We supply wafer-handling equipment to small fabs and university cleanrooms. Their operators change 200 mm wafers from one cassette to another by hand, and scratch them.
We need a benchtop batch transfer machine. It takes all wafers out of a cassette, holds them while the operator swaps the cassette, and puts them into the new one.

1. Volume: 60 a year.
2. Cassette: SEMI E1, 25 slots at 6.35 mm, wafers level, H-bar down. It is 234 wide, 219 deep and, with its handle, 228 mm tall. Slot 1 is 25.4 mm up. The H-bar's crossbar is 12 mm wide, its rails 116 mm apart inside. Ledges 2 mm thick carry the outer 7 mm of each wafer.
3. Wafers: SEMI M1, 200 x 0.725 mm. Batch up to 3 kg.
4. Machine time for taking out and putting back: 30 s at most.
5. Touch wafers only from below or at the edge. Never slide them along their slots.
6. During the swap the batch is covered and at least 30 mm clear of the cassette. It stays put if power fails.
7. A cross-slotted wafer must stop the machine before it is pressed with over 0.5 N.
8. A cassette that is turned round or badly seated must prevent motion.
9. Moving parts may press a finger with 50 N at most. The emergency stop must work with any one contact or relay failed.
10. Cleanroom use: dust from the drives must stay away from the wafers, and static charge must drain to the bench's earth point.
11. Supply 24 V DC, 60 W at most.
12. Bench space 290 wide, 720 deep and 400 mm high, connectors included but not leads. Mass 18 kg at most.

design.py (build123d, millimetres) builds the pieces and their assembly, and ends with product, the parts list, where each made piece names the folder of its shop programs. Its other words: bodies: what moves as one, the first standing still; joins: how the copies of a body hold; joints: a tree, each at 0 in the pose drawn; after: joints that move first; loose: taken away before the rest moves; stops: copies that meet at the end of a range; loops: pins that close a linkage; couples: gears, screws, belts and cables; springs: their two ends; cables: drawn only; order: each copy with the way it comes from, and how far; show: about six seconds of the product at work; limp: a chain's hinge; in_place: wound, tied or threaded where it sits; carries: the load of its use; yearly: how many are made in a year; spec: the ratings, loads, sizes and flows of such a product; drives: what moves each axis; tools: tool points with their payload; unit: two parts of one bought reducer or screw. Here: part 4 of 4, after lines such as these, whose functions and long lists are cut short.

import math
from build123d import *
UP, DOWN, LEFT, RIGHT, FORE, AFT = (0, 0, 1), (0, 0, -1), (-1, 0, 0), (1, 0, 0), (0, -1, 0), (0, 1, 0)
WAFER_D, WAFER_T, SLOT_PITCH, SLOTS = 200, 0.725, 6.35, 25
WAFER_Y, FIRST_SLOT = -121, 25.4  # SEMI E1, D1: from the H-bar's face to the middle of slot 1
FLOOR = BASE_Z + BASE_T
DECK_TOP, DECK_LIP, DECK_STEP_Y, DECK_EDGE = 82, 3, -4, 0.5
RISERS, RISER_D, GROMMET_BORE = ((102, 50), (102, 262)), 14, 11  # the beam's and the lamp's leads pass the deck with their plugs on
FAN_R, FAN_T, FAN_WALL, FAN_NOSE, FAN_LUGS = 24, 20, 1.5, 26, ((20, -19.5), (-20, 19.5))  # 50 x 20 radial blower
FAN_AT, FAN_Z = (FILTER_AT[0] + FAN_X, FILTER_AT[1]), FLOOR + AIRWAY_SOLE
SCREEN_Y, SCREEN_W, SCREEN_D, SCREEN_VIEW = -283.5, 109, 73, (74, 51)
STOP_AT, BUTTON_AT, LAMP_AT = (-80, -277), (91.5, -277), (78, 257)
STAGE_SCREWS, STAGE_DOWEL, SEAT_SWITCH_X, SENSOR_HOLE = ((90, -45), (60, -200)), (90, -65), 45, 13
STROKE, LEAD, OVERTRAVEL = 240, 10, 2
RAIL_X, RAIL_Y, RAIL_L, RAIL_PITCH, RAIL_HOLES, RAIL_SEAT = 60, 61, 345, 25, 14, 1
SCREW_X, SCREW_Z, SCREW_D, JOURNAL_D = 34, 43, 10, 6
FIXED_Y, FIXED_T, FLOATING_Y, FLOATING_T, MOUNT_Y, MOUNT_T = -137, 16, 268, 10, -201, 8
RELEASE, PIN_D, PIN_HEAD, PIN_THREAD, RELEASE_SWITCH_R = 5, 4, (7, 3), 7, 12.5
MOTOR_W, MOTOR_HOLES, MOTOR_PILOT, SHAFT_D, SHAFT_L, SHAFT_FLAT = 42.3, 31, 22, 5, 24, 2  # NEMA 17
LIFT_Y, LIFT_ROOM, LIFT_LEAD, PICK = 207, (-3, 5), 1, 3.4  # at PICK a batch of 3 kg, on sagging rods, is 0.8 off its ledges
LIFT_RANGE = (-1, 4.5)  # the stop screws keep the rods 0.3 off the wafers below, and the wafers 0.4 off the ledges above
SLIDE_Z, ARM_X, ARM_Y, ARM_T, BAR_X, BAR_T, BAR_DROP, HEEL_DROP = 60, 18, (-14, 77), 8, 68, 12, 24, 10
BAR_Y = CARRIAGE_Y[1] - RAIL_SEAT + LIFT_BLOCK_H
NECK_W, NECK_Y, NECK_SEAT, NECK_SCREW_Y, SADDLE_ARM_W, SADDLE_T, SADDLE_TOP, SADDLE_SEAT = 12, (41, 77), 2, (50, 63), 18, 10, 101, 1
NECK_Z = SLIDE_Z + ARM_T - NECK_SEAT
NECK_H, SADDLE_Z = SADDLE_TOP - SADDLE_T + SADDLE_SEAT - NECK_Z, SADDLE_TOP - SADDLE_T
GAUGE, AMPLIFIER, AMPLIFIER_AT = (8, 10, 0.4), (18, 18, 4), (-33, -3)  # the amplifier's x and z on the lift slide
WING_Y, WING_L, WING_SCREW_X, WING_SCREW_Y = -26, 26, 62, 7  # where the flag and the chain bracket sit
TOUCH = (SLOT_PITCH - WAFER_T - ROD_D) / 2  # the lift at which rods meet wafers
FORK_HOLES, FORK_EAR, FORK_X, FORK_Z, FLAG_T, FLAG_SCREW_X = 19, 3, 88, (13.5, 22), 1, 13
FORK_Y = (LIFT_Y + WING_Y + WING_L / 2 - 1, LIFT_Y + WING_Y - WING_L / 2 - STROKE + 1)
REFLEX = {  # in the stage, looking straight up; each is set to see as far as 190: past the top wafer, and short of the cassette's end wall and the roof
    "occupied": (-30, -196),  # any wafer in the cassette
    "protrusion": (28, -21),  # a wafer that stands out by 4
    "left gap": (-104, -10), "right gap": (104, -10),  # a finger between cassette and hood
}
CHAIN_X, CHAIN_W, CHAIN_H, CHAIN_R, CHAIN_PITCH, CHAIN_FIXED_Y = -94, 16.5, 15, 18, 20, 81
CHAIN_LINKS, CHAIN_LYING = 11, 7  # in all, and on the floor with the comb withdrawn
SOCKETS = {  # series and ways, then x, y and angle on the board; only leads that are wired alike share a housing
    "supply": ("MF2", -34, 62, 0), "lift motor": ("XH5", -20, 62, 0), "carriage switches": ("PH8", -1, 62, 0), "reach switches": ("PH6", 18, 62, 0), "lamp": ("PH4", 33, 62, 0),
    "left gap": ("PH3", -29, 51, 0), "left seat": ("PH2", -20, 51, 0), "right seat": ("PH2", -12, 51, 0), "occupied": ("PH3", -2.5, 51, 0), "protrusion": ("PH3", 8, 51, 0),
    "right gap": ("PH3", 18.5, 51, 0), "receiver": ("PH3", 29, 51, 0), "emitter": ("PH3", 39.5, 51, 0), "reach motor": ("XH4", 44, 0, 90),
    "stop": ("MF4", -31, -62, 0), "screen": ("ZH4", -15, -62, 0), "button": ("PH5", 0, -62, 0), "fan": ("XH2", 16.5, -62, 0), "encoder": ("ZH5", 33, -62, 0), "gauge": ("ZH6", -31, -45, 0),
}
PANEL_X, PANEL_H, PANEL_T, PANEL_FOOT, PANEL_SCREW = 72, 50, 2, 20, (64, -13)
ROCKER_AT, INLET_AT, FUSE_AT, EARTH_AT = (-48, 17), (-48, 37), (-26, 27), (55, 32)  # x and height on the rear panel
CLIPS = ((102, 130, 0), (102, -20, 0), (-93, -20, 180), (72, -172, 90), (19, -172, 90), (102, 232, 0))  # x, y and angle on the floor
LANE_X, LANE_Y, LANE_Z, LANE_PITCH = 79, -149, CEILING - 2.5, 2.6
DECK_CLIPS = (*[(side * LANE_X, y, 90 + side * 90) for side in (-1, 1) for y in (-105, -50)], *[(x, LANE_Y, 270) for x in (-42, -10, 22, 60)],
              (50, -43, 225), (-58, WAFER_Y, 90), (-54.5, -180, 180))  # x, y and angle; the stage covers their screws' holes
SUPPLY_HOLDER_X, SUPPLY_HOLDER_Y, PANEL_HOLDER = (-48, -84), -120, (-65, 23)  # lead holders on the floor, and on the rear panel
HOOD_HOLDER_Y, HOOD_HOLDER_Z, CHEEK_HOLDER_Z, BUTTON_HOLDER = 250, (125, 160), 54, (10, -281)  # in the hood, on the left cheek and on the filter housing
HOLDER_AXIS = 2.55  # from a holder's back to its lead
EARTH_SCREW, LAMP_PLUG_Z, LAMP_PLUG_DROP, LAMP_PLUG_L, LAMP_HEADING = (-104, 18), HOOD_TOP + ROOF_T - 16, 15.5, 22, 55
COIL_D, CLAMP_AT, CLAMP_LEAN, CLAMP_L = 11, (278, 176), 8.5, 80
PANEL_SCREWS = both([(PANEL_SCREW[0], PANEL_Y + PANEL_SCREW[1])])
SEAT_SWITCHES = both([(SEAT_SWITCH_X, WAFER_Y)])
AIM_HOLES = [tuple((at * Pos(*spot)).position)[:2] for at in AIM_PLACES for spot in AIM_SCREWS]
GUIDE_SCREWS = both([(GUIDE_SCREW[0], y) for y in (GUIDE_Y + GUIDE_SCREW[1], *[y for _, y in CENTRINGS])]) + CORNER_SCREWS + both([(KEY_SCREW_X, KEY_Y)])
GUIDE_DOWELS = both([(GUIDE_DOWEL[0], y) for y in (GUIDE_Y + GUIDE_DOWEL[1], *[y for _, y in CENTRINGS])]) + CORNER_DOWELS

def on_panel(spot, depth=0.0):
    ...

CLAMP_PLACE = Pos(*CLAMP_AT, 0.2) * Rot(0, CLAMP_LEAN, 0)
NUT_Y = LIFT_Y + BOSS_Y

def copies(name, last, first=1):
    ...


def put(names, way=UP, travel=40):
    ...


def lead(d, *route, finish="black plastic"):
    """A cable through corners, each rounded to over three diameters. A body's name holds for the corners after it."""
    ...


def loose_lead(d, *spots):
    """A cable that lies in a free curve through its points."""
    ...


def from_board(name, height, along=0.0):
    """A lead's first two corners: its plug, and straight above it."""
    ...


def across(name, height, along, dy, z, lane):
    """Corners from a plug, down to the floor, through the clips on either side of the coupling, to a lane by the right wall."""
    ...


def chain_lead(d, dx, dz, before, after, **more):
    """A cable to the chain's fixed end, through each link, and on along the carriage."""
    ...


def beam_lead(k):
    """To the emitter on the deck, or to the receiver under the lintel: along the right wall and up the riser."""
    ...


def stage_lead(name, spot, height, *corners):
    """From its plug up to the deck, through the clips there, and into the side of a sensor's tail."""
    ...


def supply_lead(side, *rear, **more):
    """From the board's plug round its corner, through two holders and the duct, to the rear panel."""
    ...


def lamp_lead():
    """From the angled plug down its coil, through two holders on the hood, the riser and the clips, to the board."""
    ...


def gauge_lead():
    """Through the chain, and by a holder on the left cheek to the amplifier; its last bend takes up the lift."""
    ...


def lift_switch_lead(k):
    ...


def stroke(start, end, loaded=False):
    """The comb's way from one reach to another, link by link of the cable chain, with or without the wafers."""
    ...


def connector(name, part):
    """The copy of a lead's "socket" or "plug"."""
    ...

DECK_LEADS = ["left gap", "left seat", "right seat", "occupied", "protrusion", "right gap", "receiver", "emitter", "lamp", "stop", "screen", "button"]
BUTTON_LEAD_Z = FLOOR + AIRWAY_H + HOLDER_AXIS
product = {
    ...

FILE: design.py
    # Rails. 24 V, 2.5 A at most: outside adapter of 120 W, which gives 6 A into a fault > Power inlet > Fuse holder (T2.5 A) > Power switch > socket "supply" > Q7, which blocks a reversed adapter.
    #   24 V motor rail, 1.6 A by the drivers' setting: through the force-guided relays K1 and K2 in series, then Q6, which ramps it up at 0.7 A. Each contact of the Emergency stop (socket "stop") feeds one coil.
    #     The relays hold themselves. They pick up only by the Start button, and only when the processor has read both as dropped (Q1).
    #   24 V for the sensors, 0.3 A, behind resettable fuse F1; 24 V for coils, lamp, button and fan, 0.35 A, behind F2.
    #   5 V, 1 A: converter U2, for the processor, the drivers' logic, the encoder, the Gauge amplifier and the Touchscreen. It stays live after a stop.
    # Reach stator, 1.5 A: driver A1, socket "reach motor". Reach encoder: processor's interrupt inputs, socket "encoder".
    #   Diodes switch A1 off, past the processor, while a Seat switch is open or a gap's Reflex sensor sees a finger; and, going forward, while the Release switch is open.
    # Lift stator, 1 A: driver A2, socket "lift motor", through the Cable chain. Neither axis has a brake.
    # Lift switches and Release switch (socket "carriage switches", through the chain), Reach switches, Seat switches, Reflex sensors, Beam heads: pulled-up inputs.
    #   Each sensor on the deck has a lead and plug of its own.
    #   At home: while "protrusion" sees a wafer no stroke starts and the lamp forbids a swap, and a loaded comb doesn't start while "occupied" sees one. "occupied" is asked only here.
    #   With the comb in: "protrusion" looks through the Bridge's bay, and must be clear before the lift moves and before the comb backs out.
    #   On the way: "protrusion" sees a carried batch between reach 44 and 236, as it should; at any other time its signal stops the stroke.
    # Strain gauge > Gauge amplifier > socket "gauge", through the chain. The rods pass the wafers' edges at a steady 20 mm/s; the reading is tared just before, and a rise of 0.15 N, set on the screen, stops them.
    # Start button: an input, and Q5 for its ring. Signal lamp: Q2 to Q4. Touchscreen: serial port, socket "screen".
    # Earth post: to the bench by the coiled lead, and to the Bottom plate; from the Earth screw through the chain to the Carriage, and by a loop to the Lift slide and comb.
    "cables": [
        supply_lead(-1, (ROCKER_AT[0] - 3.5, 277, 30), on_panel((ROCKER_AT[0] - 3.5, ROCKER_AT[1]), 17), finish="red plastic"),
        supply_lead(1, (-58, 281, 16), *[on_panel((PANEL_HOLDER[0], z), PANEL_T + HOLDER_AXIS) for z in (12, INLET_AT[1])], on_panel((INLET_AT[0] - 3.25, INLET_AT[1]), 11)),
        lead(2, on_panel((INLET_AT[0] + 3.1, INLET_AT[1] - 1), 12), on_panel((FUSE_AT[0] - 4.4, FUSE_AT[1] + 1), 24), finish="red plastic"),
        lead(2, on_panel((FUSE_AT[0] - 3.5, FUSE_AT[1] - 2.8), 15), on_panel((ROCKER_AT[0] + 3.9, ROCKER_AT[1]), 15), finish="red plastic"),
        lead(3.5, *from_board("reach motor", 52), (-14, -222, 52), (-12, MOUNT_Y - 43.5, SCREW_Z), (SCREW_X - MOTOR_W / 2 - 6, MOUNT_Y - 43.5, SCREW_Z)),
        lead(3, *from_board("encoder", SCREW_Z), (SCREW_X - 24, -254, SCREW_Z), finish="grey plastic"),
        chain_lead(3, -3, 0, (*from_board("lift motor", 50), (-95, -110, 50), (-95, -60, 20.5), (-95, 0, 20.5)),
                   ((CHAIN_X - 3, 142, 56.5), (0, 166, 56.5), (0, 166, 19.5), (0, LIFT_Y - MOTOR_W / 2 - 6, 19.5))),
        lift_switch_lead(0), lift_switch_lead(1), gauge_lead(),
        lead(1.2, "comb", (0, LIFT_Y + NECK_Y[0] - GAUGE[2], NECK_Z + (NECK_H - GAUGE[1]) / 2), (0, LIFT_Y + 39.5, 69.5), (-24, LIFT_Y + 39.5, 69.5),
             (AMPLIFIER_AT[0], LIFT_Y + BAR_Y - 2, SLIDE_Z + AMPLIFIER_AT[1] + AMPLIFIER[1] / 2), finish="grey plastic"),
        chain_lead(2, 0, 2.5, (*from_board("carriage switches", 53, 5), (-95, -105, 53), (-95, -60, 24), (-95, 0, 24)),
                   ((CHAIN_X, 146, 54), (-60, 140, 48), (5, 140, 48), (16, NUT_Y + 20, SCREW_Z + RELEASE_SWITCH_R), (SCREW_X - 2.5, NUT_Y + 20, SCREW_Z + RELEASE_SWITCH_R)), finish="grey plastic"),
        lead(2.2, *across("reach switches", 49, -2.5, 2, 15.4, 94), (94, FORK_Y[1] - 4, 15.4), finish="grey plastic"),
        lead(2.2, *across("reach switches", 51.5, 2.5, 2, 17.8, 100), (100, -120, 17.8), (100, -90, 22.5), (100, 150, 22.5), (94, 175, 14.5), (94, FORK_Y[0] - 4, 14.5), finish="grey plastic"),
        stage_lead("left gap", REFLEX["left gap"], LANE_Z, (-LANE_X, -115), (-LANE_X, -35)),
        stage_lead("right gap", REFLEX["right gap"], 56, (-17, LANE_Y - LANE_PITCH), (LANE_X + LANE_PITCH / 2, LANE_Y - LANE_PITCH), (LANE_X + LANE_PITCH / 2, -34)),
        stage_lead("left seat", SEAT_SWITCHES[0], LANE_Z, (-72, WAFER_Y)), stage_lead("right seat", SEAT_SWITCHES[1], LANE_Z, (-50, LANE_Y + LANE_PITCH), (SEAT_SWITCH_X, LANE_Y + LANE_PITCH)),
        stage_lead("occupied", REFLEX["occupied"], 58, (DECK_CLIPS[-1][0], -168), (DECK_CLIPS[-1][0], REFLEX["occupied"][1])),
        stage_lead("protrusion", REFLEX["protrusion"], 60, (-20, LANE_Y), (LANE_X - LANE_PITCH / 2, LANE_Y), (LANE_X - LANE_PITCH / 2, -70.7)),
        beam_lead(0), beam_lead(1),
        *[lead(1.4, *from_board("fan", 46, 1.25 * side), *[(FAN_AT[0] + 14 + 1.25 * side, FAN_AT[1] + 19, z) for z in (46, FAN_Z + FAN_T)], finish=f"{colour} plastic")
          for side, colour in ((-1, "red"), (1, "black"))],
        *[lead(2.2, *from_board("stop", 57, 2.5 * side), (STOP_AT[0] + 2.5 * side, STOP_AT[1] + 7, 57), finish="yellow plastic") for side in (-1, 1)],
        lead(3.5, *from_board("screen", DECK_TOP - 11.5), *[(x, SCREEN_Y + 18, DECK_TOP - 11.5) for x in (-42, -27)], finish="grey plastic"),
        lead(3.5, *from_board("button", BUTTON_LEAD_Z), *[(x, BUTTON_HOLDER[1], BUTTON_LEAD_Z) for x in (-30, 45)], (72, -258, BUTTON_LEAD_Z), (BUTTON_AT[0] - 6.4, BUTTON_AT[1] + 6.4, DECK_TOP - 27)),
        lamp_lead(),
        lead(2, on_panel(EARTH_AT, 10), (55, 283, 45), (64, 283, 25), (*PANEL_SCREWS[1], FLOOR + PANEL_T + 1.6), finish="green plastic"),
        chain_lead(2, -3, 4, ((EARTH_SCREW[0], EARTH_SCREW[1] + 2.75, FLOOR + 1.5), (EARTH_SCREW[0], 32, FLOOR + 1.5)),
                   ((CHAIN_X - 3, 160, 52.5), (-WING_SCREW_X, 160, 48), (-WING_SCREW_X, 174, 48), (-WING_SCREW_X, 174, 37.5)), finish="green plastic"),
        lead(2, "carriage", (-WING_SCREW_X, 188, 37.5), (-WING_SCREW_X, 188, 58), "comb", (-40, 174, 64), (-FLAG_SCREW_X, 174, 64), (-FLAG_SCREW_X, 189, 64), finish="green plastic"),
        loose_lead(2.2, on_panel(EARTH_AT, -12), (57, 323, 45), (72, 328, 45), (111, 318, 44), (137, 300, 34), (157, 275, 19), (164, 259, 11), (172, 254, 9.6)),
        loose_lead(2.2, (233, 252, 9.6), (239, 251.5, 9.6), (242.5, 249, 9.6)),
        loose_lead(2.2, (263, 200, 9.6), (262, 189, 13), (250, 182, 30), (246, 181, 52), (254, 180, 74), (274, 178, 90), (288, 176, 89), tuple((CLAMP_PLACE * Pos(0, 0, CLAMP_L)).position)),
    ],
    "order": [
        {"put": ["Bottom plate-1"]}, put(copies("Foot", 4), DOWN), put(copies("Housing dowel", 2), DOWN),
        put(copies("Reach rail", 2)), put(copies("Rail screw", 2 * RAIL_HOLES)), put("Cable duct-1"), put(copies("Lead holder", 6, 5)),
        {"group": "fixed end", "steps": [
            {"put": ["Fixed housing-1"]}, put(["Bearing outer ring-2", "Bearing inner ring-2"], AFT), put(["Bearing outer ring-1", "Bearing inner ring-1"], AFT),
            put("Bearing cap-1", AFT), put(copies("Cap screw", 4), AFT),
            {"group": "front buffer", "steps": [{"put": ["Buffer-1"]}, put("Buffer nut-1", FORE)]}, put("@front buffer", AFT)]},
        put("@fixed end"), put(copies("Housing screw", 2), DOWN),
        put(["Reach screw-1", "Reach nut-1"], AFT), put("Bearing spacer-1", FORE), put("Bearing nut-1", FORE), put("Coupling-1", FORE), put("Coupling screw-2"),
        {"group": "reach motor", "steps": [{"put": ["Motor mount-1"]}, put(["Reach stator-1", "Reach rotor-1", "Reach encoder-1"], FORE), put(copies("Reach motor screw", 4), AFT)]},
        put("@reach motor", FORE), put(copies("Housing dowel", 4, 3), DOWN), put(copies("Housing screw", 4, 3), DOWN), put("Coupling screw-1"),
        {"group": "lift", "steps": [
            {"put": ["Carriage-1"]}, put(copies("Reach block", 4), DOWN), put(copies("Block screw", 16)),  # the right blocks' screws are drawn tight once it runs on the rails
            put("Release switch-1", AFT, 14), put(["Lift stator-1", "Lift rotor-1", "Lift nut-1"], DOWN, 70), put(copies("Lift motor screw", 4)),
            put(copies("Lift rail", 2), AFT), put(copies("Lift rail screw", 6), AFT), put(copies("Lift block", 2), UP, 60),
            put(copies("Lift switch", 2), LEFT), put(copies("Lift switch screw", 4), LEFT), put("Stop nut-1"), put("Lead holder-8", FORE, 10),
            {"group": "slide", "steps": [
                {"put": ["Lift slide-1"]}, put("Neck-1"), put(copies("Neck screw", 2), DOWN), put("Strain gauge-1", FORE), put("Gauge amplifier-1", FORE)]},
            put("@slide", UP, 60), put(copies("Lift block screw", 8), AFT), put(copies("Lift nut screw", 4)), put("Upper stop-1"), put("Lower stop-1"), put("Stop nut-2"),
            put("Lift flag-1"), put(copies("Lift flag screw", 2), FORE)]},
        put("@lift", AFT, 180), *[put(f"{name}-{k}", FORE) for name in ("Reach nut screw", "Spring screw", "Release spring", "Spring washer", "Spring nut") for k in (1, 2)],
        put(["Bearing outer ring-3", "Bearing inner ring-3"], AFT), put("E-clip-1", LEFT, 20),
        {"group": "floating end", "steps": [{"put": ["Floating housing-1"]}, {"group": "rear buffer", "steps": [{"put": ["Buffer-2"]}, put("Buffer nut-2", AFT)]}, put("@rear buffer", FORE)]},
        put("@floating end", AFT, 60), put(copies("Housing screw", 6, 5), DOWN),
        put(copies("Reach switch", 2)), put(copies("Reach switch screw", 4)), put("Reach flag-1"), put(copies("Reach flag screw", 2)),
        {"group": "chain arm", "steps": [{"put": ["Chain bracket-1"]}, put("Chain end-2"), put("Chain screw-2"), put("Chain nut-1", DOWN)]},
        put("@chain arm"), put(copies("Bracket screw", 2)), put("Chain end-1"), put("Chain screw-1"), put("Earth screw-1"),
        *[{"put": [link], "in_place": "opened"} for link in copies("Cable chain", CHAIN_LINKS)],  # the chain comes linked and is snapped onto its ends
        {"group": "controller", "steps": [{"put": ["Controller board-1"]}, put([connector(name, "socket") for name in SOCKETS]), put(copies("Standoff", 4), DOWN), put(copies("Board nut", 4))]},
        put("@controller"), put(copies("Board screw", 4), DOWN), put(copies("Cable clip", len(CLIPS))), put(copies("Clip screw", len(CLIPS))),
        put("Exhaust filter-1"), put("Filter housing-1"), put(copies("Filter housing screw", 2)), put("Exhaust fan-1"), put(copies("Fan screw", 2)), put("Lead holder-9"),
        put([connector(name, "plug") for name in SOCKETS if name not in DECK_LEADS]),
        {"group": "rear panel", "steps": [
            {"put": ["Rear panel-1"]}, put(["Power switch-1", "Power inlet-1", "Fuse holder-1", "Earth post-1"], AFT), put(["Inlet nut-1", "Fuse nut-1", "Earth nut-1", "Lead holder-7"], FORE)]},
        put("@rear panel", AFT), put(copies("Panel screw", 2)),
        {"group": "deck", "steps": [
            {"put": ["Deck-1"]}, put(copies("Post dowel", 2)), put(copies("Grommet", len(RISERS))),
            put(copies("Deck clip", len(DECK_CLIPS)), DOWN), put(copies("Deck clip screw", len(DECK_CLIPS)), DOWN),
            {"group": "stage", "steps": [
                {"put": ["Stage-1"]}, put(copies("Stage dowel", 2), DOWN), put(copies("Guide dowel", len(GUIDE_DOWELS))), put(copies("Seat switch", 2), DOWN), put(copies("Seat switch nut", 2), DOWN),
                put("Reflex sensor-1", DOWN),
                *[step for k in (1, 2, 3) for step in (
                    {"group": f"aimed sensor {k}", "steps": [{"put": [f"Aiming plate-{k}"]}, put(f"Reflex sensor-{k + 1}", DOWN), put(f"Aiming ring-{k}")]}, put(f"@aimed sensor {k}", DOWN))],
                put(copies("Aiming screw", len(AIM_HOLES))),  # a corner guide covers one screw of a gap's plate; the other two aim it
                put(["Front guide-1", "Key bar-1", "Left guide-1", "Right guide-1", *copies("Centring guide", 2)]), put(copies("Guide screw", len(GUIDE_SCREWS)))]},
            put("@stage"), put(copies("Stage screw", 4), DOWN),
            put(["Touchscreen-1", "Screen panel-1"]), put("Stop guard-1"), put(["Emergency stop-1", "Stop head-1"], UP, 70), put("Stop ring-1", DOWN),
            put(["Start button-1", "Button lens-1"]), put("Panel nut-1", DOWN), put("Beam head-1"), put(copies("Beam screw", 2)), put("Lead holder-1"),
            {"group": "gate", "steps": [
                {"put": ["Lintel-1"]}, put("Beam head-2", DOWN), put(copies("Beam screw", 4, 3), DOWN), put(copies("Mouth post", 2), DOWN),
                put(copies("Lintel screw", 2)), put("Lead holder-2", DOWN), put(copies("Lead holder", 4, 3), AFT)]},
            put("@gate"), put(copies("Rear post", 2)), put(copies("Post screw", 4), DOWN), put(copies("Pillar", 8), DOWN)]},
        put("@deck", UP, 90), put(copies("Pillar screw", 8), DOWN),
        put([connector(name, "plug") for name in DECK_LEADS], UP, 12),  # through the open sides, before hood and skirt go on
        put(copies("Drive cover", 2)), put(copies("Cover screw", 8)),
        put("Saddle-1"), put(copies("Saddle screw", 2)),
        {"group": "comb", "steps": [
            {"put": ["Bridge-1"]}, put(copies("Column dowel", 4)),
            *[step for k in (1, 2, 3) for step in ({"group": f"jack {k}", "steps": [{"put": [f"Levelling screw-{k}"]}, put(f"Levelling nut-{k}", DOWN)]}, put(f"@jack {k}"))],
            {"group": "left column", "steps": [{"put": ["Column-1"]}, put(copies("Rod", 2 * SLOTS)[::2], FORE), put("Backstop-1", RIGHT),
                                               put(copies("Backstop washer", 2), RIGHT), put(copies("Backstop screw", 2), RIGHT)]}, put("@left column"),
            {"group": "right column", "steps": [{"put": ["Column-2"]}, put(copies("Rod", 2 * SLOTS)[1::2], FORE), put("Backstop-2", LEFT),
                                                put(copies("Backstop washer", 4, 3), LEFT), put(copies("Backstop screw", 4, 3), LEFT)]}, put("@right column"),
            put(copies("Column screw", 4), DOWN)]},
        put("@comb", UP, 230), put(copies("Locking screw", 3)),
        {"group": "hood", "steps": [{"put": ["Hood-1"]}, put(copies("Clinch nut", 2), DOWN, 10), put("Window-1", RIGHT), put("Window-2", LEFT), put(copies("Lead holder", 11, 10), LEFT)]},
        put("@hood", UP, 320), put(copies("Hood screw", 2), LEFT), put(copies("Hood screw", 4, 3), RIGHT),
        put("Skirt-1", FORE, 560), put(copies("Skirt screw", 2), FORE), put(copies("Skirt screw", 4, 3), LEFT), put(copies("Skirt screw", 6, 5), RIGHT),
        {"group": "roof", "steps": [{"put": ["Roof-1"]}, put(["Signal lamp-1", "Lamp dome-1"]), put("Panel nut-2", DOWN), put("Lamp plug-1", DOWN)]},
        put("@roof"), put(copies("Roof screw", 6)),  # the lamp's lead is snapped into the hood's holders from above, and its coil is drawn out to plug it in
        put(["Long earth coil-1", "Short earth coil-1", "Earth clip-1", "Earth plug-1"]),
        {"group": "batch", "steps": [{"put": ["Cassette-1"]}, put(copies("Wafer", SLOTS), AFT, 220)]}, put("@batch"),
    ],
    "show": [
        *stroke(0, STROKE), {"move": {"lift": PICK}, "seconds": 0.4}, *stroke(STROKE, 0, loaded=True), {"light": True, "seconds": 0.3},
        {"move": {"cassette": 100}, "seconds": 0.6}, {"move": {"cassette": 0}, "seconds": 0.6},
        *stroke(0, STROKE, loaded=True), {"move": {"lift": TOUCH}, "seconds": 0.4}, *stroke(STROKE, 0),
    ],
    "spec": {
        "grams": 14000, "volts": 24, "watts": 60,
        "work": [{"drive": "reach", "by": "motor", "out": "reach", "travel": STROKE, "newtons": 15, "rated": 90}, {"drive": "lift", "by": "motor", "out": "lift", "travel": LIFT_RANGE[1] - LIFT_RANGE[0], "newtons": 40, "rated": 150}],
    },
}
